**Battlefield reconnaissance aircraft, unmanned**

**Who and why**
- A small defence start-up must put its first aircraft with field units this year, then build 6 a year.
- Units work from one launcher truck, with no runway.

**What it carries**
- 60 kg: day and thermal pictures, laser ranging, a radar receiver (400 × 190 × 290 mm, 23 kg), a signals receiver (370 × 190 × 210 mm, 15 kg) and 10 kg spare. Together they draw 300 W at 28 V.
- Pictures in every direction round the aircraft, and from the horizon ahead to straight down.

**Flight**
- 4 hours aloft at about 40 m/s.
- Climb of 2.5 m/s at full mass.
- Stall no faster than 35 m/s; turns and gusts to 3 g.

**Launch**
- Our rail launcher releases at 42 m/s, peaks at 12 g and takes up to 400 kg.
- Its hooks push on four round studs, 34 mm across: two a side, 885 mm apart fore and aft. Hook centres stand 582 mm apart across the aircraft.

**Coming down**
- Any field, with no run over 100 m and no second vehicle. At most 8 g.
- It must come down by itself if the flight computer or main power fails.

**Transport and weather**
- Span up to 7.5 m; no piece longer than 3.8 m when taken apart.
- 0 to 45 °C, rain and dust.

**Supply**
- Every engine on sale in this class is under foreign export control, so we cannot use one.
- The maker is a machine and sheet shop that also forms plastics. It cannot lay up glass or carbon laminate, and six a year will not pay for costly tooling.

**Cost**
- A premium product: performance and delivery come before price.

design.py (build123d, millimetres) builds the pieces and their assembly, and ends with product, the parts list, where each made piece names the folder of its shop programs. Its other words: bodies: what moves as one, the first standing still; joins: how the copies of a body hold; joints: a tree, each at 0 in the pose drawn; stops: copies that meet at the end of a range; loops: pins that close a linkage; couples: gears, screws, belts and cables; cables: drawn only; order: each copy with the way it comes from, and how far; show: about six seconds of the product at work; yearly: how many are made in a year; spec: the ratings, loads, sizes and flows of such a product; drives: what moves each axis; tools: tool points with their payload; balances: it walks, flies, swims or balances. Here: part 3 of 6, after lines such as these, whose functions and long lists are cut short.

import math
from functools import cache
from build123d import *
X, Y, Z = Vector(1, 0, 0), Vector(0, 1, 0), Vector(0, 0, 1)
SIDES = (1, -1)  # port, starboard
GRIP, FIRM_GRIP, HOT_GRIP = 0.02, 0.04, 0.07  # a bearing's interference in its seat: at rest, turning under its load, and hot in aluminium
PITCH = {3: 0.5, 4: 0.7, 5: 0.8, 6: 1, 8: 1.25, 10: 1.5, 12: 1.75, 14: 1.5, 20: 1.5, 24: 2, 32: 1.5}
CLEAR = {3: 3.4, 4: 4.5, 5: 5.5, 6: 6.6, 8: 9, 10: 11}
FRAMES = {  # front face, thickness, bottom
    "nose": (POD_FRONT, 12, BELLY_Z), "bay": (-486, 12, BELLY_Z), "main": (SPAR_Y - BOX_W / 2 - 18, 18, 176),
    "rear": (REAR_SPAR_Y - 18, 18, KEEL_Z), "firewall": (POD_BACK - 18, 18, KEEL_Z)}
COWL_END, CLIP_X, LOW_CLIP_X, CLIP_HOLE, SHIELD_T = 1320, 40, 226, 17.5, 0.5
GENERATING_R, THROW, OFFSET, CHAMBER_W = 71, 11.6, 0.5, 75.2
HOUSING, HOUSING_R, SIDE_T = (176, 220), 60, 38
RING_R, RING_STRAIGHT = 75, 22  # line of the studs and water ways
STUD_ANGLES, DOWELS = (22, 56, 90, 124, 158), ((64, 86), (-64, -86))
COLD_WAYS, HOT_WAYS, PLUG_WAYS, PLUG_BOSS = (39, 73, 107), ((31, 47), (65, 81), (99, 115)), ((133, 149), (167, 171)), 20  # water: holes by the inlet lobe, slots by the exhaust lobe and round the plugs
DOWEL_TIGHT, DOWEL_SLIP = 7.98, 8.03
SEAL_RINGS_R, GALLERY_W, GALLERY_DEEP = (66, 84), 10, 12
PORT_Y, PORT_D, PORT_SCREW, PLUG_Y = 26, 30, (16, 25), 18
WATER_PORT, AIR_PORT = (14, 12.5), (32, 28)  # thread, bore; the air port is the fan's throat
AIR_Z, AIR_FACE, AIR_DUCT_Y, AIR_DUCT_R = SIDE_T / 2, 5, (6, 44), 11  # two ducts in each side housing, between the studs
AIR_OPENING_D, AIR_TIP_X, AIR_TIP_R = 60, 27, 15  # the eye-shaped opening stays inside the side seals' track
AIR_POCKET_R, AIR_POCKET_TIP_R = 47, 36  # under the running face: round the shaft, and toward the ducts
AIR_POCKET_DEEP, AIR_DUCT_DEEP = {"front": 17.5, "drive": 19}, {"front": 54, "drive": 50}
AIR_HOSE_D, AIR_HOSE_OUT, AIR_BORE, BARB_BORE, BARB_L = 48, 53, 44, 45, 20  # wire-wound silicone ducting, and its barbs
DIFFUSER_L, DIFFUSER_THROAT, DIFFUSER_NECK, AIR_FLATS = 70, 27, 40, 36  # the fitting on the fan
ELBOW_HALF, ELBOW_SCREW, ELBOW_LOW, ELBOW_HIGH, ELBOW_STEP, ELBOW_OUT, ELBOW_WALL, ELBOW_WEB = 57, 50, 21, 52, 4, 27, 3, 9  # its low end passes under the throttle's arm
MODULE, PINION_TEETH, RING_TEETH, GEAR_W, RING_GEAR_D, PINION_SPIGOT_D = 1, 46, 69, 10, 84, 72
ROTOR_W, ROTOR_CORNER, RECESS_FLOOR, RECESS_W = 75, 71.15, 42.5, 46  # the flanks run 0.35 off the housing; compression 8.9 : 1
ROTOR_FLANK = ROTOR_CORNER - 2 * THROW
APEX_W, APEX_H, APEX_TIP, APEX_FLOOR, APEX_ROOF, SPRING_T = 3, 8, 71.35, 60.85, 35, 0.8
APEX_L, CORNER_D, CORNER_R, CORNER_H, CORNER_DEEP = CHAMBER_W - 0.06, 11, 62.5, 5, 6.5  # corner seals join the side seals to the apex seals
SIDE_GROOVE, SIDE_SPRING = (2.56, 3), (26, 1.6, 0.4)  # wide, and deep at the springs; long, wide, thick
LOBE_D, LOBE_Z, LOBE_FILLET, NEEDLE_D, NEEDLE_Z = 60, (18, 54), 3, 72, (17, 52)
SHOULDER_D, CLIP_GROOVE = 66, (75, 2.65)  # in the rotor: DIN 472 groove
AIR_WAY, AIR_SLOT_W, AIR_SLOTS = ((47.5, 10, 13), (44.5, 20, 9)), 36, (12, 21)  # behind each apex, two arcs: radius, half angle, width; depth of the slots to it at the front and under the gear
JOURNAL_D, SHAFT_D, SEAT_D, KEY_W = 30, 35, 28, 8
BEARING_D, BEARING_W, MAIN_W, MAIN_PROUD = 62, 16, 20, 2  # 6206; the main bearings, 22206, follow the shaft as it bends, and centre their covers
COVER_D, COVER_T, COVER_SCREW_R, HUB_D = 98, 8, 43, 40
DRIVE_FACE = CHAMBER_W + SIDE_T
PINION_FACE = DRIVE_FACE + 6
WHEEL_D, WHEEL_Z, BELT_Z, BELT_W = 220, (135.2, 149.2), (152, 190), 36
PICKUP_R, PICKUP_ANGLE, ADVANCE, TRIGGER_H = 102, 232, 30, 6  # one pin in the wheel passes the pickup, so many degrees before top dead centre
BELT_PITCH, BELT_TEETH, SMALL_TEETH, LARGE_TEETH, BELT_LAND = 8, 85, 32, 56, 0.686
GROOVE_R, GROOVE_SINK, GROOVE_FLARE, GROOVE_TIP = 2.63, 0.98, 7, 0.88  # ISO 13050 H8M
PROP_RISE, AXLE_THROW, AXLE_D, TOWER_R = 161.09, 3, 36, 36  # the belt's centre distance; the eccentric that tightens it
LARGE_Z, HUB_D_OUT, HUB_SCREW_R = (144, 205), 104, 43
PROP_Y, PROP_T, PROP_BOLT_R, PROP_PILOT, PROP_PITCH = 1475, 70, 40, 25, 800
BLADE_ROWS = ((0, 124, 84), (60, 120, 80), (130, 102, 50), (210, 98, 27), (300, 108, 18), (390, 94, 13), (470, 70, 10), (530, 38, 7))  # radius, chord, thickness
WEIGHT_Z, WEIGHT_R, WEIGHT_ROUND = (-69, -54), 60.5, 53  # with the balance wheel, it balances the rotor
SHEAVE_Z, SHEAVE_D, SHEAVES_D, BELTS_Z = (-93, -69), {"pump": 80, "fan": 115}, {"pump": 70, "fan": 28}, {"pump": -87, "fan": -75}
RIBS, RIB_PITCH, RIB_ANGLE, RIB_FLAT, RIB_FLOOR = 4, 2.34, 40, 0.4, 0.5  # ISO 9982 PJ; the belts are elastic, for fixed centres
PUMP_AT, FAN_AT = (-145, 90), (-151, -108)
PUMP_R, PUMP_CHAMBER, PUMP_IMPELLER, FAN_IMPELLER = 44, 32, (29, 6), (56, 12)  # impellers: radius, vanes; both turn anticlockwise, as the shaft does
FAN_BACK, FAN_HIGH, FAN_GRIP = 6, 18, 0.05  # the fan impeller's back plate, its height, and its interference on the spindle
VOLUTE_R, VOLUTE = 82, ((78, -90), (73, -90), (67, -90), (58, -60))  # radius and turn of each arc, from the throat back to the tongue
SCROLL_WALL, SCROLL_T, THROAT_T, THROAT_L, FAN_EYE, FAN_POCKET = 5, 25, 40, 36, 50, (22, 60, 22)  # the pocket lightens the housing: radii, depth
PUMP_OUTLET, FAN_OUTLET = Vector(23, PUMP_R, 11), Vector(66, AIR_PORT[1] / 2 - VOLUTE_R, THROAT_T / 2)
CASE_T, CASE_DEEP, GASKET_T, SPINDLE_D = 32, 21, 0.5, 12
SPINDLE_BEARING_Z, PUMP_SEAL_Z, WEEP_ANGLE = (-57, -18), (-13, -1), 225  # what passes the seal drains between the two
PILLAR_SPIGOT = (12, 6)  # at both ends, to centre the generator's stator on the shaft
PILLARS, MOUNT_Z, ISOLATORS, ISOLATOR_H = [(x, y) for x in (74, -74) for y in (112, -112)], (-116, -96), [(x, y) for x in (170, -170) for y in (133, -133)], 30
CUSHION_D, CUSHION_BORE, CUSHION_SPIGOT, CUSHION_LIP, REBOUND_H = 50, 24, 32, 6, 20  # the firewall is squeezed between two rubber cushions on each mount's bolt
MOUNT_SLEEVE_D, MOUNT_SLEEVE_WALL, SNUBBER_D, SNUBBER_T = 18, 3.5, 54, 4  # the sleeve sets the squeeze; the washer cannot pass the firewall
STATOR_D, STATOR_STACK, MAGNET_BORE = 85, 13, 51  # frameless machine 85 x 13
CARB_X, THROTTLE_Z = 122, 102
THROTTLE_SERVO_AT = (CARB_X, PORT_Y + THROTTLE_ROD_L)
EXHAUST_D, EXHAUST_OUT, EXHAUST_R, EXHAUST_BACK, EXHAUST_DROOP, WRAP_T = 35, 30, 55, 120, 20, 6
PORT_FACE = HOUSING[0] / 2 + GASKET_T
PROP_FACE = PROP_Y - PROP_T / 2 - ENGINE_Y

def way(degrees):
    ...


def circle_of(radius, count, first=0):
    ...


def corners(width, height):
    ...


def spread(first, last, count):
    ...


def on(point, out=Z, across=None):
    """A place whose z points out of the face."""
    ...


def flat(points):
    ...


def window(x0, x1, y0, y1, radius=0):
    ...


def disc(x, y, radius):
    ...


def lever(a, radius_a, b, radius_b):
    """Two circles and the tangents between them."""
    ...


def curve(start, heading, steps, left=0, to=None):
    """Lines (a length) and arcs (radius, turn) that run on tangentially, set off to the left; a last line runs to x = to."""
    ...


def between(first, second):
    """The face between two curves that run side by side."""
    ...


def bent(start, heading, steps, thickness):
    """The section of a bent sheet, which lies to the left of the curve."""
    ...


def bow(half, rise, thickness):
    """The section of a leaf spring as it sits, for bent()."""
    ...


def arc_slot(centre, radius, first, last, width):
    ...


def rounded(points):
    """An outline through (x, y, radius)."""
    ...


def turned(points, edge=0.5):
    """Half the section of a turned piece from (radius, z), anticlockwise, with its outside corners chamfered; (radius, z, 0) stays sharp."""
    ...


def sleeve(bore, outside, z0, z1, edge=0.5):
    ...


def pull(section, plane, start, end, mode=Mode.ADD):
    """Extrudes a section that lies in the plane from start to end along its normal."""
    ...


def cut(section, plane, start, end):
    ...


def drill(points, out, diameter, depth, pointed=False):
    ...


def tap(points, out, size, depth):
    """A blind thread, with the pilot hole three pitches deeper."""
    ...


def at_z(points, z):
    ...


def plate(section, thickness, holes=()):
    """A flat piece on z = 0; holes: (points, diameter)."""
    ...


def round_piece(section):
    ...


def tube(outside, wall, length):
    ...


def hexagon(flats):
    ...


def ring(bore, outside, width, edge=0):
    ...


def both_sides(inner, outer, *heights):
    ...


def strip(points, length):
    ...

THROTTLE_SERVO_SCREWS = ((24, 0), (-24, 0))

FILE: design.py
def panel_part(body, knob, reach):
    """A switch, socket or coupling with an M12 bush: the radius of its body behind the skin, and of what stands out."""
    return round_piece(turned([(0, -30), (body, -30), (body, 0), (6, 0), (6, 11), (knob - 1, 11), (knob, reach), (0, reach)], 0))


def make_wing_plug():
    return round_piece(turned([(0, -14), (9, -14), (9, -3), (17, -3), (17, 0), (11.9, 0), (11.9, 30), (8, 42), (0, 42)], 0))


# ---------------------------------------------------------------- engine

def ring_points(angles):
    return [(RING_R * way(a).X, s * (RING_STRAIGHT + RING_R * way(a).Y)) for s in SIDES for a in angles]


STUDS = ring_points(STUD_ANGLES) + [(RING_R, 0), (-RING_R, 0)]
COVER_SCREWS, STUD_THREAD = circle_of(COVER_SCREW_R, 6), 19
MIDDLE = CHAMBER_W / 2
PICKUP_AT, TRIGGER_AT = circle_of(PICKUP_R, 1, PICKUP_ANGLE)[0], circle_of(PICKUP_R, 1, PICKUP_ANGLE + ADVANCE - 90)[0]  # as drawn, the lobe is 90 degrees short of top dead centre
WATER_X, WATER_Z = -22, 14
GALLERY_GAP = 30  # degrees each side of the air passage


def port_screws(y):
    return [(HOUSING[0] / 2, y + s * PORT_SCREW[0], MIDDLE + s * PORT_SCREW[1]) for s in SIDES]


def volute(outside=0):
    return curve((0, -VOLUTE_R), 180, VOLUTE, outside)


PUMP_SCREWS = circle_of(PUMP_R - 6, 4)
SCROLL_SCREWS = [tuple(Wire(volute(SCROLL_WALL)) @ f)[:2] for f in (0.14, 0.44, 0.72, 0.94)]


def about(centre, points):
    return [(centre[0] + x, centre[1] + y) for x, y in points]


def trochoid(count=144):
    points = []
    for k in range(count):
        a = 360 * k / count
        normal = (way(a) * GENERATING_R + way(3 * a) * 3 * THROW).normalized()
        points.append((way(a) * GENERATING_R + way(3 * a) * THROW + normal * OFFSET).rotate(Axis.Z, 90))
    return points


def housing_outline():
    return window(-HOUSING[0] / 2, HOUSING[0] / 2, -HOUSING[1] / 2, HOUSING[1] / 2, HOUSING_R)


def water_slots():
    """Through the housing, beside the plugs and the lobe in which the charge burns."""
    slot = lambda s, angles: arc_slot((0, s * RING_STRAIGHT), RING_R, *(s * a for a in angles), GALLERY_W)
    between_plugs = lever((-RING_R, -3), GALLERY_W / 2, (-RING_R, 3), GALLERY_W / 2)
    return Sketch([*(slot(-1, angles) for angles in HOT_WAYS), *(slot(s, angles) for s in SIDES for angles in PLUG_WAYS), between_plugs])


JACKET_DEEP = MIDDLE - PLUG_BOSS / 2


def make_trochoid_housing():
    side = HOUSING[0] / 2
    with BuildPart() as part:
        pull(housing_outline() - Face(Wire([Edge.make_spline(trochoid(), periodic=True)])), Plane.XY, 0, CHAMBER_W)
        drill(at_z(STUDS, CHAMBER_W), Z, CLEAR[6], CHAMBER_W)
        drill(at_z(ring_points(COLD_WAYS)[:len(COLD_WAYS)], CHAMBER_W), Z, 8, CHAMBER_W)
        cut(water_slots(), Plane.XY, 0, CHAMBER_W)
        for start in (0, CHAMBER_W - JACKET_DEEP):  # the water runs all round the plugs' bosses
            cut(gallery(PLUG_WAYS[1][0]), Plane.XY, start, start + JACKET_DEEP)
        drill(at_z(DOWELS, CHAMBER_W), Z, DOWEL_SLIP, 12)
        drill(at_z(DOWELS, 0), -Z, DOWEL_TIGHT, 12)
        drill([(side, s * PORT_Y, MIDDLE) for s in SIDES], X, PORT_D, 40)  # inlet above, exhaust below
        tap(port_screws(PORT_Y) + port_screws(-PORT_Y), X, 6, 12)
        drill([(-side, s * PLUG_Y, MIDDLE) for s in SIDES], -X, 10, 30)  # spark plugs M10 x 1
    return part.part


def stadium(radius):
    return lever((0, -RING_STRAIGHT), radius, (0, RING_STRAIGHT), radius)


def gallery_line(start, left):
    half = 180 - start
    return curve(ring_points([start])[0], 90 + start, [(RING_R, half), 2 * RING_STRAIGHT, (RING_R, half)], left)


def gallery(start=GALLERY_GAP):
    ends = [disc(x, y, GALLERY_W / 2) for x, y in ring_points([start])]
    return between(gallery_line(start, -GALLERY_W / 2), gallery_line(start, GALLERY_W / 2)) + ends


def passage(point, out, port, depth, pointed=True):
    """A drilled way, tapped for its hose fitting."""
    thread, bore = port
    drill([point], out, thread, 12)
    drill([point], out, thread - PITCH[thread], 15, thread - PITCH[thread] > bore)
    drill([point], out, bore, depth, pointed)


def air_opening():
    first, second = (lever((0, 0), AIR_OPENING_D / 2, (s * AIR_TIP_X, 0), AIR_TIP_R) for s in SIDES)
    return (first + second).face()


def air_pocket():
    return lever((0, 0), AIR_POCKET_R, (AIR_TIP_X, 0), AIR_POCKET_TIP_R)


def air_ducts(out):
    """In a side housing's (y, z)."""
    return Sketch(both_sides(*AIR_DUCT_Y, *sorted((out * AIR_FACE, out * (SIDE_T - AIR_FACE))), AIR_DUCT_R))


def side_housing(name, outline, out):
    """Features that both side housings have; z = 0 is the face that the rotor runs on, out the way to the other face."""
    depth = lambda d, start=0: sorted((out * start, out * d))
    with BuildPart() as part:
        pull(outline, Plane.XY, *depth(SIDE_T))
        cut(disc(0, 0, AIR_OPENING_D / 2 if out > 0 else 26), Plane.XY, *depth(SIDE_T))
        cut(air_opening(), Plane.XY, *depth(AIR_POCKET_DEEP[name]))
        cut(air_pocket(), Plane.XY, *depth(AIR_POCKET_DEEP[name], AIR_FACE))
        cut(air_ducts(out), Plane.YZ, HOUSING[0] / 2 - AIR_DUCT_DEEP[name], HOUSING[0] / 2)  # cooling air and oil mist: in at the front, out at the drive side
        tap([(HOUSING[0] / 2, s * ELBOW_SCREW, out * AIR_Z) for s in SIDES], X, 5, 10)
        cut(gallery(), Plane.XY, *depth(GALLERY_DEEP))
        for radius in SEAL_RINGS_R:
            cut(stadium(radius + 1.3) - stadium(radius - 1.3), Plane.XY, *depth(1.6))
        drill(at_z(DOWELS, 0), Z * -out, DOWEL_TIGHT if out > 0 else DOWEL_SLIP, 12)
        tap(at_z(COVER_SCREWS, out * SIDE_T), Z * out, 6, 14)
    return part.part


FRONT_TOP, WEEP_L = 134, 45


def fan_pocket():
    return disc(*FAN_AT, FAN_POCKET[1]) - disc(*FAN_AT, FAN_POCKET[0])


def make_front_housing():
    side = HOUSING[0] / 2
    outline = rounded([(side, -126, 16), (side, 92, 12), (162, 92, 10), (162, FRONT_TOP, 10), (-189, FRONT_TOP, 43), (-189, 46, 43), (-100, 46, 14), (-100, -26, 14),
                       (-236, -26, 76), (-236, -199, 76), (-85, -199, 12), (-85, -126, 14)])
    with BuildPart() as part:
        add(side_housing("front", outline, -1))
        drill([(0, 0, -SIDE_T)], -Z, BEARING_D - HOT_GRIP, MAIN_W - MAIN_PROUD)
        drill(at_z(STUDS, 0), Z, CLEAR[6], SIDE_T)
        drill(at_z(PILLARS, 0), Z, CLEAR[8], SIDE_T)
        drill(at_z(PILLARS, -SIDE_T), -Z, PILLAR_SPIGOT[0], PILLAR_SPIGOT[1] + 1)
        drill(at_z([PUMP_AT, FAN_AT], 0), Z, 30 - HOT_GRIP, SIDE_T)
        cut(fan_pocket(), Plane.XY, -SIDE_T, FAN_POCKET[2] - SIDE_T)
        drill([Vector(*PUMP_AT, (SPINDLE_BEARING_Z[1] + PUMP_SEAL_Z[0]) / 2) + way(WEEP_ANGLE) * WEEP_L], way(WEEP_ANGLE), 4, WEEP_L - 13)
        tap(at_z(about(PUMP_AT, PUMP_SCREWS) + about(FAN_AT, SCROLL_SCREWS), 0), Z, 5, 12)
        drill([(THROTTLE_SERVO_AT[0] + x, THROTTLE_SERVO_AT[1], 0) for x, _ in THROTTLE_SERVO_SCREWS], Z, CLEAR[5], SIDE_T)
        passage((WATER_X, FRONT_TOP, -WATER_Z), Y, WATER_PORT, 42)  # water in
    return part.part


def make_drive_housing():
    side, top = HOUSING[0] / 2, HOUSING[1] / 2
    outline = rounded([(side, -top, HOUSING_R), (side, top - 8, 45), (AXLE_THROW + TOWER_R + 4, top + 4, 14), (AXLE_THROW + TOWER_R, PROP_RISE + TOWER_R, 34),
                       (AXLE_THROW - TOWER_R, PROP_RISE + TOWER_R, 34), (AXLE_THROW - TOWER_R - 4, top + 4, 14), (-side, top - 8, 45), (-side, -top, HOUSING_R)])
    with BuildPart() as part:
        add(side_housing("drive", outline, 1))
        drill([(0, 0, SIDE_T)], Z, PINION_SPIGOT_D, 16)
        drill(at_z(STUDS, 0), -Z, CLEAR[6], GALLERY_DEEP)
        tap(at_z(STUDS, GALLERY_DEEP), -Z, 6, STUD_THREAD)
        drill([(AXLE_THROW, PROP_RISE, SIDE_T)], Z, AXLE_D, SIDE_T)
        tap([(*PICKUP_AT, SIDE_T)], Z, 8, 14)
        passage((WATER_X, -top, WATER_Z), -Y, WATER_PORT, 20, False)  # water out
    return part.part


def water_seal(radius):
    with BuildPart() as part:
        pull(stadium(radius + 1.05) - stadium(radius - 1.05), Plane.XY, 0, 2)
        fillet(part.faces().filter_by(Axis.Z).edges(), 0.9)
    return part.part


def make_inner_water_seal():
    return water_seal(SEAL_RINGS_R[0])


def make_outer_water_seal():
    return water_seal(SEAL_RINGS_R[1])


APEXES = (90, 210, 330)
FLANK_SAG = ROTOR_FLANK - ROTOR_CORNER / 2
FLANK_R = (0.75 * ROTOR_CORNER ** 2 + FLANK_SAG ** 2) / (2 * FLANK_SAG)
SIDE_SEAL_IN, SIDE_SEAL_HALF, SIDE_SEAL_T = 2.8, 20.75, 2  # from the flank; degrees
SIDE_SEAL_CENTRE, SIDE_SEAL_R, SIDE_SEAL_OUT = Vector(0, FLANK_R - ROTOR_FLANK), FLANK_R - SIDE_SEAL_IN, 0.08
SIDE_SPRINGS = (260, 280)
GEAR_SEAT = ROTOR_W - GEAR_W - 0.2
GEAR_PINS, GEAR_PIN_D, GEAR_PIN_L = circle_of(39, 3, APEXES[0] + 40), 3, 16

CORNERS, APEX_SLOT = circle_of(CORNER_R, 3, APEXES[0]), APEX_W + 0.08


def side_seal_shape(width):
    """Under the flank that lies opposite the first apex."""
    return arc_slot(SIDE_SEAL_CENTRE, SIDE_SEAL_R, 270 - SIDE_SEAL_HALF, 270 + SIDE_SEAL_HALF, width)


def spring_pockets():
    return Sketch([arc_slot(SIDE_SEAL_CENTRE, SIDE_SEAL_R, a - 4.7, a + 4.7, SIDE_GROOVE[0]) for a in SIDE_SPRINGS])


def rotor_outline():
    """The inner envelope of the trochoid."""
    r, e, flank = ROTOR_CORNER, THROW, []
    for v in spread(30, 90, 25):
        three = way(3 * v)
        flank.append(way(2 * v) * r + way(2 * v + 90) * (3 * e * e / r * way(6 * v).Y) + way(2 * v) * (2 * e * three.X * math.sqrt(1 - (3 * e / r * three.Y) ** 2)))
    return Face(Wire([Edge.make_spline([p.rotate(Axis.Z, a - 60) for p in flank]) for a in APEXES]))


def air_ways():
    arcs = lambda a: [arc_slot((0, 0), radius, a - half, a + half, width) for radius, half, width in AIR_WAY]
    return Sketch([(deep + wide).face() for deep, wide in map(arcs, APEXES)])


def air_slots():
    """They join the rotor's bore to the air ways behind its apexes."""
    slot = window(-AIR_SLOT_W / 2, AIR_SLOT_W / 2, 20, RING_GEAR_D / 2)
    return Sketch([(Rot(0, 0, a - APEXES[0]) * slot + through).face() for a, through in zip(APEXES, air_ways().faces())])


def make_rotor():
    with BuildPart() as part:
        pull(rotor_outline(), Plane.XY, 0, ROTOR_W)
        drill([(0, 0, ROTOR_W)], Z, SHOULDER_D, ROTOR_W)
        drill([(0, 0, 0)], -Z, NEEDLE_D - FIRM_GRIP, NEEDLE_Z[1])
        drill([(0, 0, NEEDLE_Z[0])], Z, *CLIP_GROOVE)
        drill([(0, 0, ROTOR_W)], Z, RING_GEAR_D, ROTOR_W - GEAR_SEAT)
        drill(at_z(GEAR_PINS, GEAR_SEAT), Z, GEAR_PIN_D, 7.5)
        cut(air_ways(), Plane.XY, 0, ROTOR_W)
        drill(at_z(CORNERS, 0), -Z, CORNER_D, CORNER_DEEP)
        drill(at_z(CORNERS, ROTOR_W), Z, CORNER_D, CORNER_DEEP)
        cut(air_slots(), Plane.XY, 0, AIR_SLOTS[0])
        cut(air_slots(), Plane.XY, ROTOR_W - AIR_SLOTS[1], ROTOR_W)
        for a in APEXES:
            turn = Rot(0, 0, a - APEXES[0])
            cut(turn * window(-APEX_SLOT / 2, APEX_SLOT / 2, APEX_FLOOR, 80), Plane.XY, 0, ROTOR_W)
            cut(turn * window(-60, 60, -60, -RECESS_FLOOR), Plane.XY, (ROTOR_W - RECESS_W) / 2, (ROTOR_W + RECESS_W) / 2)
            for face, inward in ((0, 1), (ROTOR_W, -1)):
                cut(turn * side_seal_shape(SIDE_GROOVE[0]), Plane.XY, *sorted((face, face + inward * SIDE_SEAL_T)))
                cut(turn * spring_pockets(), Plane.XY, *sorted((face, face + inward * SIDE_GROOVE[1])))
    return part.part


def make_rotor_circlip():
    r = CLIP_GROOVE[0] / 2
    lugs = window(-11, 11, -r, 7.8 - r) & disc(0, 0, r)
    return plate(disc(0, 0, r) - disc(0, -1.3, r - 5.1) + lugs - window(-4.8, 4.8, -r - 1, 0), 2.5, [([(s * 7.8, 5.7 - r) for s in SIDES], 3)])


SIDE_SPRING_SECTION = bow(SIDE_SPRING[0] / 2, SIDE_GROOVE[1] + SIDE_SEAL_OUT - SIDE_SEAL_T, SIDE_SPRING[2])


def make_side_seal_spring():
    with BuildPart() as part:
        pull(bent(*SIDE_SPRING_SECTION), Plane.XZ, -SIDE_SPRING[1] / 2, SIDE_SPRING[1] / 2)
    return part.part


def make_side_seal():
    """Its ends are lapped to the corner seals."""
    return plate(side_seal_shape(2.2) - [disc(x, y, CORNER_D / 2 + 0.03) for x, y in CORNERS], SIDE_SEAL_T)


CORNER_SEAL_D, CORNER_SLOT_R = CORNER_D - 0.05, 1.3
CORNER_SLOT_FLOOR = APEX_TIP - APEX_H - CORNER_SLOT_R - CORNER_R  # the slot's round corners lie under the apex seal


def make_corner_seal():
    """The apex seal's end lies in its slot, which opens toward y."""
    return plate(disc(0, 0, CORNER_SEAL_D / 2) - window(-APEX_SLOT / 2, APEX_SLOT / 2, CORNER_SLOT_FLOOR, CORNER_D, CORNER_SLOT_R), CORNER_H)


def make_corner_seal_spring():
    """A bowed horseshoe, as it sits."""
    r = CORNER_D / 2 - 0.2
    with BuildPart() as part:
        pull(bent(*bow(r - 0.7, CORNER_DEEP + SIDE_SEAL_OUT - CORNER_H, 0.25)), Plane.YZ, -r, r)
        pull(disc(0, 0, r) - disc(0, 0, r - 1.8) - window(-2, 2, 0, r + 1), Plane.XY, -1, CORNER_DEEP, Mode.INTERSECT)
    return part.part


APEX_SHOULDER = APEX_H - (APEX_W / 2 - 0.25) * math.tan(math.radians(APEX_ROOF))


def make_apex_seal():
    w = APEX_W / 2
    return strip([(-w, 0), (w, 0), (w, APEX_SHOULDER), (0.25, APEX_H), (-0.25, APEX_H), (-w, APEX_SHOULDER)], APEX_L)


SPRING_SECTION = bow(ROTOR_W / 2 - CORNER_H - 0.2, APEX_TIP - APEX_H - APEX_FLOOR, SPRING_T)  # between the corner seals


def make_apex_spring():
    with BuildPart() as part:
        pull(bent(*SPRING_SECTION), Plane.XZ, -1.3, 1.3)
    return part.part


BACKLASH = 0.12


def gear_points(teeth, root, tip, thin, first=0):
    """Involute teeth between two radii, the first at that angle; thin is taken off each tooth at the pitch circle."""
    pitch = MODULE * teeth / 2
    base = pitch * way(20).X
    involute = lambda r: math.sqrt(max((r / base) ** 2 - 1, 0)) - math.acos(min(base / r, 1))
    half = lambda r: math.degrees((math.pi * MODULE / 2 - thin) / (2 * pitch) + involute(pitch) - involute(r))
    radii = spread(root, tip, 4)
    flank = [(r, -half(r)) for r in radii] + [(r, half(r)) for r in radii[::-1]]
    return [way(first + 360 * k / teeth + a) * r for k in range(teeth) for r, a in flank]


def ring_gear_hole():
    pitch = MODULE * RING_TEETH / 2
    return gear_points(RING_TEETH, pitch - 0.8 * MODULE, pitch + 1.4 * MODULE, -BACKLASH, 270 + 180 / RING_TEETH)


def make_ring_gear():
    with BuildPart() as part:
        revolve(sleeve(60, RING_GEAR_D + 0.04, 0, GEAR_W), Axis.Z)
        cut(flat(ring_gear_hole()), Plane.XY, 0, GEAR_W)
        drill(at_z(GEAR_PINS, GEAR_W), Z, GEAR_PIN_D, GEAR_W)
    return part.part


def make_spring_pin():
    """ISO 8752, as fitted."""
    with BuildPart() as part:
        Cylinder(GEAR_PIN_D / 2, GEAR_PIN_L, align=(Align.CENTER, Align.CENTER, Align.MAX))
        chamfer(part.edges().filter_by(GeomType.CIRCLE), 0.6, 0.3)
        cut(disc(0, 0, GEAR_PIN_D / 2 - 0.6) + window(-0.18, 0.18, -GEAR_PIN_D, 0), Plane.XY, -GEAR_PIN_L, 0)
    return part.part


PINION_R = MODULE * PINION_TEETH / 2
TEETH_Z, PINION_SPIGOT_Z = (CHAMBER_W - 0.2 - GEAR_W, CHAMBER_W - 0.2), DRIVE_FACE - 15.7  # only the flange seats
DRIVE_BEARING_Z, FRONT_BEARING_Z = PINION_FACE + MAIN_PROUD - MAIN_W, -SIDE_T - MAIN_PROUD


def pinion_blank(stock=0):
    """stock: left for grinding on the spigot and in the bearing's seat."""
    bore, neck, tip = SHAFT_D / 2 + 0.5, PINION_R - 1.25 * MODULE - 0.4, PINION_R + MODULE
    spigot, seat = PINION_SPIGOT_D / 2 - 0.01 + stock, (BEARING_D - GRIP) / 2 - stock
    return turned([(bore, TEETH_Z[0]), (tip, TEETH_Z[0]), (tip, TEETH_Z[1]), (neck, TEETH_Z[1]), (neck, PINION_SPIGOT_Z), (spigot, PINION_SPIGOT_Z), (spigot, DRIVE_FACE), (COVER_D / 2, DRIVE_FACE),
                   (COVER_D / 2, PINION_FACE), (seat, PINION_FACE), (seat, DRIVE_BEARING_Z), (26, DRIVE_BEARING_Z), (26, DRIVE_BEARING_Z - 0.8), (bore, DRIVE_BEARING_Z - 0.8)], 0.3)


def make_fixed_pinion():
    with BuildPart() as part:
        revolve(pinion_blank(), Axis.Z)
        cut(disc(0, 0, 30) - flat(gear_points(PINION_TEETH, PINION_R - 1.25 * MODULE, PINION_R + MODULE + 0.02, BACKLASH)), Plane.XY, *TEETH_Z)
        drill(at_z(COVER_SCREWS, PINION_FACE), Z, CLEAR[6], 6)
        drill(at_z(circle_of(23.8, 3, 90), DRIVE_BEARING_Z), Z, 4, DRIVE_BEARING_Z - PINION_SPIGOT_Z)  # oil mist to the bearing
    return part.part


SHAFT_ENDS, KEYS_Z, KEY_L = (-131, 208), (-79, 162), 45
SHEAVE_END = -115
SHAFT_STEPS = (  # diameter, from, to
    (20, SHAFT_ENDS[0], SHEAVE_END - 1), (17.5, SHEAVE_END - 1, SHEAVE_END + 2), (SEAT_D - 0.02, SHEAVE_END + 2, WEIGHT_Z[1] + 1), (JOURNAL_D, WEIGHT_Z[1] + 1, FRONT_BEARING_Z + MAIN_W),
    (SHAFT_D, FRONT_BEARING_Z + MAIN_W, DRIVE_BEARING_Z), (JOURNAL_D, DRIVE_BEARING_Z, WHEEL_Z[0] - 1), (SEAT_D - 0.02, WHEEL_Z[0] - 1, BELT_Z[1] - 2),
    (17.5, BELT_Z[1] - 2, BELT_Z[1] + 1), (20, BELT_Z[1] + 1, SHAFT_ENDS[1]))


def shaft_profile():
    return turned([(0, SHAFT_ENDS[0]), *((d / 2, z) for d, *ends in SHAFT_STEPS for z in ends), (0, SHAFT_ENDS[1])], 0.4)


def lobe_fillets():
    r = SHAFT_D / 2
    corners = [window(r - 1, r + LOBE_FILLET, *sorted((z - s, z + s * LOBE_FILLET))) - disc(r + LOBE_FILLET, z + s * LOBE_FILLET, LOBE_FILLET) for z, s in zip(LOBE_Z, (-1, 1))]
    return [Plane.XZ * corner.face() for corner in corners]


LOBE_RELIEF = LOBE_D - 1.6  # the fillets are turned back to this, so that the rotor's bearing passes them


def make_eccentric_shaft():
    with BuildPart() as part:
        revolve(lobe_fillets(), Axis.Z)
        pull(disc(0, THROW, LOBE_RELIEF / 2), Plane.XY, 0, CHAMBER_W, Mode.INTERSECT)
        revolve(shaft_profile(), Axis.Z)
        revolve(Pos(0, THROW, 0) * sleeve(0, LOBE_D, *LOBE_Z), Axis((0, THROW, 0), (0, 0, 1)))
        for z in KEYS_Z:
            cut(lever((0, z - (KEY_L - KEY_W) / 2), KEY_W / 2, (0, z + (KEY_L - KEY_W) / 2), KEY_W / 2), Plane.XZ, -20, 4 - SEAT_D / 2)
    return part.part


def make_key():
    return plate(lever((0, (KEY_W - KEY_L) / 2), KEY_W / 2 - 0.01, (0, (KEY_L - KEY_W) / 2), KEY_W / 2 - 0.01), 7)


KEYWAY_TOP = SEAT_D / 2 + 3.3


def keyway(start, end):
    cut(window(-KEY_W / 2 - 0.01, KEY_W / 2 + 0.01, 0, KEYWAY_TOP), Plane.XY, start, end)


COVER_RECESS = MAIN_PROUD + 0.1


def make_seal_cover():
    recess = BEARING_D / 2 + 0.03
    with BuildPart() as part:
        revolve(turned([(26, COVER_RECESS), (recess, COVER_RECESS), (recess, 0), (COVER_D / 2, 0), (COVER_D / 2, COVER_T), (26, COVER_T)], 0.3), Axis.Z)
        drill(at_z(COVER_SCREWS, COVER_T), Z, CLEAR[6], COVER_T)
    return part.part


def make_seal_sleeve():
    return ring(JOURNAL_D + 0.03, HUB_D, FRONT_BEARING_Z - WEIGHT_Z[1], 0.5)


def make_shaft_seal():
    a, b = HUB_D / 2, 26
    return round_piece(turned([(a, 1), (a + 1.6, 1), (a + 1.6, 4.5), (b - 1.4, 4.5), (b - 1.4, 0.5), (b, 0.5), (b, 6), (a + 1.2, 6), (a, 2.5)], 0))


def make_pump_seal():
    """A face seal in one cartridge: cup, bellows, and the two rings that run on each other."""
    a, high = SPINDLE_D / 2, PUMP_SEAL_Z[1] - PUMP_SEAL_Z[0]
    return round_piece(turned([(a + 1, 0), (15, 0), (15, high - 3), (13.8, high - 3), (13.8, 1.2), (11, 1.2), (11, high), (a, high), (a, high - 4), (a + 1, high - 4)], 0))


def wheel_holes():
    """Larger on the lobe's side, so that the wheel balances the rotor; all lie inside the pickup's track."""
    large = circle_of(71, 6, 30)
    return [(large[:3], 47), (large[3:], 28), (circle_of(88, 1, 180), 5)]


def make_balance_wheel():
    with BuildPart() as part:
        revolve(turned([(SEAT_D / 2, WHEEL_Z[0]), (WHEEL_D / 2, WHEEL_Z[0]), (WHEEL_D / 2, WHEEL_Z[1]), (45, WHEEL_Z[1]), (45, BELT_Z[0]), (SEAT_D / 2, BELT_Z[0])], 0.8), Axis.Z)
        for points, diameter in wheel_holes():
            drill(at_z(points, WHEEL_Z[1]), Z, diameter, WHEEL_Z[1] - WHEEL_Z[0])
        drill([(*TRIGGER_AT, WHEEL_Z[1])], Z, DOWEL_TIGHT, WHEEL_Z[1] - WHEEL_Z[0])
        keyway(WHEEL_Z[0], BELT_Z[0])
    return part.part


def make_counterweight():
    with BuildPart() as part:
        pull(rounded([p for s in SIDES for p in [(s * -24, 24, 15), (s * -24, 0, 8), (s * -WEIGHT_R, 0, 5), (s * -WEIGHT_R, -WEIGHT_R, WEIGHT_ROUND)][::s]]), Plane.XY, *WEIGHT_Z)
        drill([(0, 0, WEIGHT_Z[1])], Z, SEAT_D, WEIGHT_Z[1] - WEIGHT_Z[0])
        keyway(*WEIGHT_Z)
    return part.part


def pulley_radius(teeth):
    return teeth * BELT_PITCH / (2 * math.pi)


def grooves(teeth):
    return circle_of(pulley_radius(teeth) - BELT_LAND - GROOVE_SINK, teeth, 270 + 180 / teeth * (teeth == LARGE_TEETH))


def tooth_space(rim, play=0):
    """The edges of one groove that lies along y in a rim of that radius, from land to land; play makes a belt's tooth of it."""
    radius, tip, turn = GROOVE_R - play, GROOVE_TIP + play, 90 - GROOVE_FLARE
    start = Vector(0, rim - GROOVE_SINK) + way(turn - 90) * (radius + tip)
    along = start.dot(way(turn))
    flank = math.sqrt(along ** 2 - start.length ** 2 + (rim - tip) ** 2) - along
    lean = math.degrees(math.asin((start + way(turn) * flank).X / (rim - tip)))
    steps = [(tip, -turn - lean), flank, (radius, 2 * turn), flank, (tip, -turn - lean)]
    return curve(way(90 + lean) * rim, lean, steps)


def toothed_rim(teeth):
    rim, edges = pulley_radius(teeth) - BELT_LAND, []
    space = tooth_space(rim)
    land = Edge.make_three_point_arc(space[-1] @ 1, way(90 - 180 / teeth) * rim, (space[0] @ 0).rotate(Axis.Z, -360 / teeth))
    for x, y in grooves(teeth):
        edges += [edge.rotate(Axis.Z, math.degrees(math.atan2(y, x)) - 90) for edge in (*space, land)]
    return Face(Wire(edges))


def cut_teeth(teeth):
    cut(disc(0, 0, pulley_radius(teeth) + 2) - toothed_rim(teeth), Plane.XY, *BELT_Z)


def engine_pulley_blank(stock=0):
    return sleeve(SEAT_D, 2 * (pulley_radius(SMALL_TEETH) - BELT_LAND + stock), *BELT_Z, 0)


FLANGE_SCREWS = circle_of(28, 8, 22.5)


def make_engine_pulley():
    with BuildPart() as part:
        revolve(engine_pulley_blank(0.2), Axis.Z)
        cut_teeth(SMALL_TEETH)
        tap(at_z(FLANGE_SCREWS, BELT_Z[1]), Z, 4, 9)
        keyway(*BELT_Z)
    return part.part


def make_pulley_flange():
    return plate(disc(0, 0, 45), 5, [([(0, 0)], 20.5), (FLANGE_SCREWS, CLEAR[4])])


def make_clamp_washer():
    return plate(disc(0, 0, 22), 3, [([(0, 0)], 20.5)])


def belt_line(left=0):
    small, large = pulley_radius(SMALL_TEETH), pulley_radius(LARGE_TEETH)
    lean = math.degrees(math.asin((large - small) / PROP_RISE))
    run = PROP_RISE * way(lean).X
    return Wire(curve((0, -small), 0, [(small, 90 - lean), run, (large, 90 + lean), (large, 90 + lean), run, (small, 90 - lean)], left))


def make_toothed_belt():
    line, far = belt_line(), 1000
    space = tooth_space(far, 0.08)
    back = [space[-1] @ 1 + Y, space[0] @ 0 + Y]
    tooth = Pos(0, -far - BELT_LAND + 0.02) * Face(Wire([*space, *Wire.make_polygon([space[-1] @ 1, *back, space[0] @ 0], close=False).edges()]))
    teeth = [on(line @ (k / BELT_TEETH), Z, -(line % (k / BELT_TEETH))) * tooth for k in range(BELT_TEETH)]
    with BuildPart() as part:
        pull(Face(belt_line(-1.55), [belt_line(BELT_LAND)]) + teeth, Plane.XY, -BELT_W / 2, BELT_W / 2)
    return part.part


PROP_BEARINGS_Z = (LARGE_Z[0], LARGE_Z[1] - 3 - BEARING_W)
AXLE_ENDS = (CHAMBER_W - 16, LARGE_Z[1] + 14)


def axle_shank():
    end, relief = AXLE_ENDS[0], CHAMBER_W + 2
    return turned([(0, end), (10, end), (10, relief - 3), (8.75, relief - 3), (8.75, relief), (AXLE_D / 2 - 0.01, relief), (AXLE_D / 2 - 0.01, DRIVE_FACE), (28, DRIVE_FACE), (28, WHEEL_Z[0], 0), (0, WHEEL_Z[0])], 0.4)


def axle_journal():
    end, relief = AXLE_ENDS[1], LARGE_Z[1] - 5
    return turned([(0, WHEEL_Z[0] - 0.5), (19, WHEEL_Z[0] - 0.5), (19, LARGE_Z[0]), (JOURNAL_D / 2, LARGE_Z[0]), (JOURNAL_D / 2, relief), (8.75, relief), (8.75, relief + 3), (10, relief + 3), (10, end), (0, end)], 0.4)


def make_eccentric_axle():
    """Turning it in the tower tightens the belt."""
    with BuildPart() as part:
        revolve(axle_shank(), Axis.Z)
        revolve(Pos(-AXLE_THROW, 0, 0) * axle_journal(), Axis((-AXLE_THROW, 0, 0), (0, 0, 1)))
        drill([(0, 28, (DRIVE_FACE + WHEEL_Z[0]) / 2)], Y, 8, 56)  # for a tommy bar
    return part.part


def make_bearing_spacer():
    return ring(JOURNAL_D + 0.2, 38, PROP_BEARINGS_Z[1] - PROP_BEARINGS_Z[0] - BEARING_W, 0.5)


HUB_SCREWS, PROP_BOLTS = circle_of(HUB_SCREW_R, 6, 30), circle_of(PROP_BOLT_R, 6)


def propeller_pulley_blank(stock=0):
    rim, seat = pulley_radius(LARGE_TEETH) - BELT_LAND + stock, (BEARING_D - FIRM_GRIP) / 2
    return turned([(seat, LARGE_Z[0]), (42, LARGE_Z[0]), (42, BELT_Z[0]), (rim, BELT_Z[0], 0), (rim, BELT_Z[1], 0), (HUB_D_OUT / 2, BELT_Z[1]), (HUB_D_OUT / 2, LARGE_Z[1]), (seat, LARGE_Z[1]),
                   (seat, PROP_BEARINGS_Z[1]), (27, PROP_BEARINGS_Z[1]), (27, LARGE_Z[0] + BEARING_W), (seat, LARGE_Z[0] + BEARING_W)])


def make_propeller_pulley():
    with BuildPart() as part:
        revolve(propeller_pulley_blank(0.2), Axis.Z)
        cut_teeth(LARGE_TEETH)
        drill(at_z(circle_of(59.5, LARGE_TEETH // 2, 90), BELT_Z[1]), Z, 9, BELT_Z[1] - BELT_Z[0])
        tap(at_z(HUB_SCREWS, LARGE_Z[1]), Z, 8, 18)
    return part.part


def make_propeller_hub():
    start, r = LARGE_Z[1], HUB_D_OUT / 2
    with BuildPart() as part:
        revolve(turned([(26, start - 3), (BEARING_D / 2 - FIRM_GRIP, start - 3), (BEARING_D / 2 - FIRM_GRIP, start), (r, start), (r, start + 10), (32, start + 10), (32, PROP_FACE - 14), (r + 3, PROP_FACE - 14), (r + 3, PROP_FACE),
                        (PROP_PILOT / 2 - 0.1, PROP_FACE), (PROP_PILOT / 2 - 0.1, PROP_FACE + 20), (8, PROP_FACE + 20), (8, PROP_FACE - 12, 0), (26, PROP_FACE - 12)]), Axis.Z)
        drill(at_z(HUB_SCREWS, start + 10), Z, CLEAR[8], 10)
        drill(at_z(HUB_SCREWS, PROP_FACE), Z, 15, 14)  # the hub's screws go in through these
        drill(at_z(PROP_BOLTS, PROP_FACE), Z, 8, 14)
    return part.part


def blade_section(radius, chord, thickness):
    """Nearly rectangular at the hub, a cambered aerofoil at the pitch angle further out."""
    blade = min(max((radius - 60) / 150, 0), 1)
    angle = math.degrees(math.atan2(PROP_PITCH, 2 * math.pi * radius)) * blade
    power, points = 2 / (3.2 - 1.2 * blade), []
    for k in range(24):
        c, s = (math.copysign(abs(v) ** power, v) for v in tuple(way(15 * k))[:2])
        p = Vector(c * chord / 2, thickness / 2 * (s * (1 + 0.3 * blade * c) - 0.45 * blade * (1 - c * c))).rotate(Axis.Z, -angle)
        points.append(Vector(radius, p.X, p.Y))
    return Wire([Edge.make_spline(points, periodic=True, parameters=list(range(25)))])


@cache
def make_propeller():
    with BuildPart() as part:
        with PolarLocations(0, 2):
            add(Solid.make_loft([blade_section(*row) for row in BLADE_ROWS]))
        Box(1200, 200, PROP_T, mode=Mode.INTERSECT)
        drill([(0, 0, PROP_T / 2)], Z, PROP_PILOT, PROP_T)
        drill(at_z(PROP_BOLTS, PROP_T / 2), Z, 8.5, PROP_T)
    return part.part


def make_propeller_plate():
    return plate(disc(0, 0, 50), 6, [([(0, 0)], PROP_PILOT), (PROP_BOLTS, CLEAR[8])])


RIB_DEEP = (RIB_PITCH - RIB_FLAT) / 2 / math.tan(math.radians(RIB_ANGLE / 2))  # to the point of the V
RIB_GROOVE = RIB_DEEP - RIB_FLOOR / 2 / math.tan(math.radians(RIB_ANGLE / 2)), RIB_FLOOR


def rib_places(middle):
    return [middle + RIB_PITCH * (k - (RIBS - 1) / 2) for k in range(RIBS)]


def rib(z, deep, over):
    """One V, in (radius from the rim, z): so deep under the rim, and so far over it."""
    half = lambda r: (RIB_DEEP + r) * math.tan(math.radians(RIB_ANGLE / 2))
    return [(over, z - half(over)), (-deep, z - half(-deep)), (-deep, z + half(-deep)), (over, z + half(over))]


def rib_grooves(diameter, middle):
    revolve([Plane.XZ * flat([(diameter / 2 + r, z) for r, z in rib(place, RIB_GROOVE[0], 0.2)]) for place in rib_places(middle)], Axis.Z, mode=Mode.SUBTRACT)


STACK_Z = MOUNT_Z[0] + 3.5


def make_accessory_pulley():
    """Drives pump and fan, and carries the generator's magnets."""
    with BuildPart() as part:
        revolve(turned([(SEAT_D / 2, SHEAVE_END), (MAGNET_BORE / 2 - 0.02, SHEAVE_END), (MAGNET_BORE / 2 - 0.02, STACK_Z + STATOR_STACK + 2), (28, STACK_Z + STATOR_STACK + 2), (28, SHEAVE_Z[0]),
                        *((SHEAVE_D[name] / 2, z - s * RIM_W / 2) for name, z in BELTS_Z.items() for s in SIDES), (SEAT_D / 2, SHEAVE_Z[1])]), Axis.Z)
        for name, z in BELTS_Z.items():
            rib_grooves(SHEAVE_D[name], z)
        keyway(SHEAVE_END, SHEAVE_Z[1])
    return part.part


SHEAVE_W, PULLEY_SCREW_Z, IMPELLER_SCREW_Z = SHEAVE_Z[1] - SHEAVE_Z[0], 18, 10


RIM_W = SHEAVE_W / 2


def small_pulley(name):
    r = SHEAVES_D[name] / 2
    with BuildPart() as part:
        revolve(turned([(SPINDLE_D / 2 - 0.015, 0), (r, 0), (r, RIM_W), (13, RIM_W), (13, SHEAVE_W), (SPINDLE_D / 2 - 0.015, SHEAVE_W)]), Axis.Z)
        rib_grooves(2 * r, RIM_W / 2)
        drill([(-13, 0, PULLEY_SCREW_Z)], -X, 4, 10)
    return part.part


def make_pump_pulley():
    return small_pulley("pump")


def make_fan_pulley():
    return small_pulley("fan")


def ribbed_belt(name, centre):
    """From the engine's shaft along x."""
    large, small, reach, half = SHEAVE_D[name] / 2, SHEAVES_D[name] / 2, math.hypot(*centre), RIBS * RIB_PITCH / 2
    path = lever((0, 0), large, (reach, 0), small).outer_wire()
    section = [(1.6, -half), (0.3, -half), *(p for place in rib_places(0) for p in rib(place, RIB_DEEP - 0.9, 0.3)), (0.3, half), (1.6, half)]
    outward = (path % 0).cross(Z) * math.copysign(1, (path % 0).cross(Z).dot(path @ 0 - Vector(reach / 2, 0)))
    with BuildPart() as part:
        sweep(flat([path @ 0 + outward * (r + 0.03) + Z * z for r, z in section]), path)
    return part.part


def make_water_pump_body():
    """The outlet leaves on the tangent."""
    with BuildPart() as part:
        pull(disc(0, 0, PUMP_R) + window(0, PUMP_R, 0, PUMP_R), Plane.XY, 0, CASE_T)
        fillet(part.edges().filter_by(Axis.Z).sort_by_distance((PUMP_R, PUMP_R, 0))[0], 5)
        drill([(0, 0, 0)], -Z, 2 * PUMP_CHAMBER, CASE_DEEP)
        drill([(0, 0, CASE_T)], Z, 14, CASE_T)
        drill(at_z(PUMP_SCREWS, CASE_T), Z, CLEAR[5], CASE_T)
        passage(PUMP_OUTLET, Y, WATER_PORT, PUMP_R - 8, False)
    return part.part


def volute_face(outside=0):
    arcs = volute(outside)
    return Face(Wire([*arcs, Edge.make_line(arcs[-1] @ 1, arcs[0] @ 0)]))


def throat():
    return lever((0, FAN_OUTLET.Y), AIR_PORT[1] / 2, (THROAT_L, FAN_OUTLET.Y), AIR_PORT[1] / 2)


def throat_block():
    r = AIR_PORT[1] / 2 + SCROLL_WALL
    return disc(0, FAN_OUTLET.Y, r) + window(0, FAN_OUTLET.X, FAN_OUTLET.Y - r, FAN_OUTLET.Y + r)


def scroll_outline():
    with BuildSketch() as sketch:
        add(volute_face(SCROLL_WALL) + throat_block() + [disc(x, y, 6) for x, y in SCROLL_SCREWS])
        offset(amount=6)
        offset(amount=-6)
    return sketch.face()


def make_fan_scroll():
    """A volute that widens with the rotation to a tangential throat."""
    with BuildPart() as part:
        pull(scroll_outline(), Plane.XY, 0, SCROLL_T)
        pull(throat_block(), Plane.XY, SCROLL_T, THROAT_T)
        cut(volute_face(), Plane.XY, 0, CASE_DEEP)
        cut(throat(), Plane.XY, 0, THROAT_T - SCROLL_WALL)
        drill([(0, 0, SCROLL_T)], Z, FAN_EYE, SCROLL_T)
        drill(at_z(SCROLL_SCREWS, SCROLL_T), Z, CLEAR[5], SCROLL_T)
        passage(FAN_OUTLET, X, AIR_PORT, FAN_OUTLET.X - THROAT_L, False)
    return part.part


def make_pump_gasket():
    return plate(disc(0, 0, PUMP_R), GASKET_T, [([(0, 0)], 2 * PUMP_CHAMBER), (PUMP_SCREWS, CLEAR[5])])


def impeller(r, count, root, back=3, high=17, grip=0.03):
    bore = (SPINDLE_D - grip) / 2
    with BuildPart() as part:
        revolve(turned([(bore, 0), (r, 0), (r, back), (10, back), (10, high), (bore, high)], 0), Axis.Z)
        for k in range(count):
            pull(Rot(0, 0, 360 * k / count - 15) * lever((root, 0), 1.25, (r - 2, -5), 1.25), Plane.XY, back, high)
        drill([(-10, 0, IMPELLER_SCREW_Z)], -X, 4, 7)
    return part.part


def make_pump_impeller():
    return impeller(*PUMP_IMPELLER, 18)


def make_fan_impeller():
    """It is shrunk on, and balanced on its spindle with both set screws in."""
    return impeller(*FAN_IMPELLER, FAN_EYE / 2, FAN_BACK, FAN_HIGH, FAN_GRIP)


def make_spindle():
    return round_piece(sleeve(0, SPINDLE_D, SHEAVE_Z[0], 19))


def make_spindle_bearing():
    return round_piece(sleeve(SPINDLE_D + 0.06, 30, *SPINDLE_BEARING_Z))


def make_hose_fitting():
    with BuildPart() as part:
        revolve(turned([(5, -10), (7, -10), (7, 6), (7.6, 6), (7.6, 20), (8.4, 20), (7.2, 28), (5, 28)], 0), Axis.Z)
        pull(hexagon(19) - disc(0, 0, 6), Plane.XY, 0, 6)
    return part.part


DIFFUSER_THREAD, DIFFUSER_RELIEF, FLATS_H = 11, 2.5, 12


def air_fitting_section():
    r, neck, barb, root = AIR_PORT[0] / 2, DIFFUSER_NECK / 2, AIR_HOSE_D / 2, AIR_PORT[0] / 2 - 1
    return turned([(DIFFUSER_THROAT / 2, -DIFFUSER_THREAD, 0), (r, -DIFFUSER_THREAD), (r, -DIFFUSER_RELIEF), (root, -DIFFUSER_RELIEF), (root, 0), (neck, 0), (neck, 2 * FLATS_H),
                   (barb, DIFFUSER_L - BARB_L), (barb, DIFFUSER_L), (AIR_BORE / 2, DIFFUSER_L), (DIFFUSER_THROAT / 2, 0)])


def spanner_flats():
    return Sketch(both_sides(AIR_FLATS / 2, AIR_HOSE_D, -AIR_HOSE_D, AIR_HOSE_D))


def make_air_fitting():
    """A diffuser from the fan's throat to the hose; M32 x 1.5, with thread lock."""
    with BuildPart() as part:
        revolve(air_fitting_section(), Axis.Z)
        cut(spanner_flats(), Plane.XY, 0, FLATS_H)
    return part.part


ELBOW_L, ELBOW_SWELL = ELBOW_HALF + BARB_L, (15, 27)


def elbow_plan():
    narrow, wide = SIDE_T / 2 - 0.5, AIR_HOSE_D / 2 + 1
    edge = [(-ELBOW_HALF, narrow, 4), (ELBOW_SWELL[0], narrow, 12), (ELBOW_SWELL[1], wide, 1), (ELBOW_L + 1, wide, 0.5)]
    return rounded([(x, -y, r) for x, y, r in edge] + edge[::-1])


def elbow_section():
    """In (y, z), at its high end."""
    face = (window(-SIDE_T / 2, SIDE_T / 2, 0, ELBOW_HIGH) + disc(0, ELBOW_OUT, AIR_HOSE_D / 2)).face()
    return face.fillet_2d(12, [v for v in face.vertices() if abs(v.X) < AIR_BORE / 2 and abs(v.Y - ELBOW_OUT) < AIR_BORE / 2])


def elbow_pockets():
    """Each with its depth."""
    half, end = SIDE_T / 2 - ELBOW_WALL, AIR_DUCT_Y[1]
    return [(window(-end, end, -half, half, AIR_DUCT_R), ELBOW_LOW - ELBOW_WALL), (window(ELBOW_STEP + ELBOW_WALL, end, -half, half, AIR_DUCT_R), ELBOW_HIGH - 2 * ELBOW_WALL)]


def elbow_ways():
    """In (y, z): the barb's bore divides round a web, which bears the screw."""
    halves = disc(0, ELBOW_OUT, AIR_BORE / 2) - window(-ELBOW_WEB / 2, ELBOW_WEB / 2, 0, ELBOW_HIGH)
    return Sketch([half.fillet_2d(6.5, [v for v in half.vertices() if abs(v.X) < ELBOW_WEB]) for half in halves.faces()])


def make_air_elbow():
    """It gathers both ducts of a side housing, and is bedded on flange sealant; its barb points along x."""
    with BuildPart() as part:
        pull(window(-SIDE_T / 2, SIDE_T / 2, 0, ELBOW_LOW), Plane.YZ, -ELBOW_HALF, ELBOW_STEP)
        pull(elbow_section(), Plane.YZ, ELBOW_STEP, ELBOW_HALF)
        pull(disc(0, ELBOW_OUT, AIR_HOSE_D / 2), Plane.YZ, ELBOW_HALF, ELBOW_L)
        pull(elbow_plan(), Plane.XY, 0, ELBOW_HIGH, Mode.INTERSECT)
        for pocket, depth in elbow_pockets():
            cut(pocket, Plane.XY, 0, depth)
        drill([(ELBOW_L, 0, ELBOW_OUT)], X, BARB_BORE, BARB_L)
        cut(elbow_ways(), Plane.YZ, ELBOW_SWELL[1], ELBOW_HALF)
        drill([(s * ELBOW_SCREW, 0, 0) for s in SIDES], -Z, CLEAR[5], ELBOW_HIGH)
    return part.part


def make_mount_plate():
    outline = rounded([p for s in SIDES for p in [(s * 200, s * -168, 30), (s * 200, s * -100, 28), (s * 85, s * -40, 20), (s * 85, s * 40, 20), (s * 200, s * 100, 28), (s * 200, s * 168, 30), (0, s * 114, 200)]])
    with BuildPart() as part:
        pull(outline, Plane.XY, *MOUNT_Z)
        drill([(0, 0, MOUNT_Z[0])], -Z, STATOR_D + 0.05, STACK_Z + STATOR_STACK - MOUNT_Z[0])
        drill([(0, 0, MOUNT_Z[1])], Z, STATOR_D - 3, 10)
        for points, diameter in ((ISOLATORS, 10), (PILLARS, PILLAR_SPIGOT[0]), (corners(226, 198), 48), (corners(130, 124), 36), ([(0, 83), (0, -83)], 50)):
            drill(at_z(points, MOUNT_Z[1]), Z, diameter, MOUNT_Z[1] - MOUNT_Z[0])
    return part.part


MOUNT_SLEEVE_L = ISOLATOR_H + SHIELD_T + FRAMES["firewall"][1] + REBOUND_H


def cushion(height, spigot=0):
    """As squeezed. Its lip at z = 0 holds the sleeve, which meets the wider bore only under a shock."""
    lip, bore, r, neck = MOUNT_SLEEVE_D / 2, CUSHION_BORE / 2, CUSHION_D / 2, CUSHION_SPIGOT / 2
    end = [(neck, height), (neck, height + spigot)] if spigot else []
    return round_piece(turned([(lip, 0), (r, 0), (r, height), *end, (bore, height + spigot), (bore, CUSHION_LIP + bore - lip), (lip, CUSHION_LIP)], 1))


def make_engine_isolator():
    return cushion(ISOLATOR_H, FRAMES["firewall"][1] - 1)


def make_rebound_cushion():
    return cushion(REBOUND_H)


def make_isolator_sleeve():
    return tube(MOUNT_SLEEVE_D, MOUNT_SLEEVE_WALL, MOUNT_SLEEVE_L)


def make_snubbing_washer():
    return plate(disc(0, 0, SNUBBER_D / 2), SNUBBER_T, [([(0, 0)], CLEAR[10])])


PILLAR_L = -SIDE_T - MOUNT_Z[1]

def make_mount_pillar():
    r, high = PILLAR_SPIGOT[0] / 2 - 0.03, PILLAR_SPIGOT[1]
    with BuildPart() as part:
        revolve(turned([(0, -high), (r, -high), (r, 0), (13, 0), (13, PILLAR_L), (r, PILLAR_L), (r, PILLAR_L + high), (0, PILLAR_L + high)]), Axis.Z)
        tap([(0, 0, PILLAR_L + high)], Z, 8, 22)
        tap([(0, 0, -high)], -Z, 8, 22)
    return part.part


@cache
def make_stator():
    """Frameless machine 85 x 13: the stack stands on z = 0, between its end windings."""
    return round_piece(turned([(31.5, 0), (32.8, 0), (32.8, -4), (34.3, -5.5), (38.8, -5.5), (40.3, -4), (40.3, 0), (STATOR_D / 2, 0), (STATOR_D / 2, STATOR_STACK), (40.3, STATOR_STACK),
                               (40.3, STATOR_STACK + 4), (38.8, STATOR_STACK + 5.5), (34.3, STATOR_STACK + 5.5), (32.8, STATOR_STACK + 4), (32.8, STATOR_STACK), (31.5, STATOR_STACK)], 0))


@cache
def make_magnet_ring():
    with BuildPart() as part:
        revolve(sleeve(MAGNET_BORE, 61.8, -2, STATOR_STACK + 2), Axis.Z)
        with Locations((0, 0, STATOR_STACK / 2)), PolarLocations(30.9, 20):
            Box(5, 0.5, STATOR_STACK + 4, mode=Mode.SUBTRACT)  # between the magnets
    return part.part


def port_flange():
    return lever((0, 0), 24, PORT_SCREW, 7.5) + lever((0, 0), 24, tuple(-v for v in PORT_SCREW), 7.5)


PORT_BOLTS = [PORT_SCREW, tuple(-v for v in PORT_SCREW)]


def make_carburettor():
    """z out from the port; x and y as the engine's y and z."""
    spindle = Plane((0, 0, CARB_X - PORT_FACE), X, Y)
    with BuildPart() as part:
        pull(port_flange(), Plane.XY, 0, 6)
        revolve(turned([(0, 6), (19, 6), (19, 58), (23, 62), (23, 92), (0, 92)], 0), Axis.Z)
        pull(disc(0, 0, 10.5), spindle, 0, THROTTLE_Z - 9 - MIDDLE)
        cut(disc(0, 0, 8.05), spindle, THROTTLE_Z - 19 - MIDDLE, THROTTLE_Z)
        drill([(0, 0, 92)], Z, PORT_D, 92)
        drill(at_z(PORT_BOLTS, 6), Z, CLEAR[6], 6)
    return part.part


def make_exhaust_flange():
    return plate(port_flange(), 6, [([(0, 0)], EXHAUST_D + 0.3), (PORT_BOLTS, CLEAR[6])])


def make_port_gasket():
    return plate(port_flange(), GASKET_T, [([(0, 0)], PORT_D + 1), (PORT_BOLTS, CLEAR[6])])


def exhaust_tube(bore, outside, start=0):
    path = Plane.YZ * Wire(curve((0, start), 90, [EXHAUST_OUT - start, (EXHAUST_R, -90), EXHAUST_BACK]))
    with BuildPart() as part:
        sweep(Plane(path @ 0, X, path % 0) * (disc(0, 0, outside / 2) - disc(0, 0, bore / 2)), path)
    return part.part


def make_exhaust_pipe():
    return exhaust_tube(EXHAUST_D - 4, EXHAUST_D)


def make_exhaust_wrap():
    """From the flange on, it keeps the pipe's heat off the carburettor and the cowl: its foil stays under 250 C and radiates little."""
    return exhaust_tube(EXHAUST_D + 0.04, EXHAUST_D + 2 * WRAP_T, 8)


def make_spark_plug():
    with BuildPart() as part:
        revolve(turned([(0, -24), (5, -24), (5, 0), (7.5, 0), (7.5, 16), (5.5, 18), (5.5, 40), (3, 42), (3, 50), (0, 50)], 0), Axis.Z)
        pull(hexagon(16), Plane.XY, 8, 15)
    return part.part


def make_crank_pickup():
    high = WHEEL_Z[0] - TRIGGER_H - 1 - DRIVE_FACE
    with BuildPart() as part:
        revolve(turned([(0, -12), (4, -12), (4, 0), (6, 0), (6, high), (0, high)], 0), Axis.Z)
        pull(hexagon(13), Plane.XY, 0, 6)
    return part.part
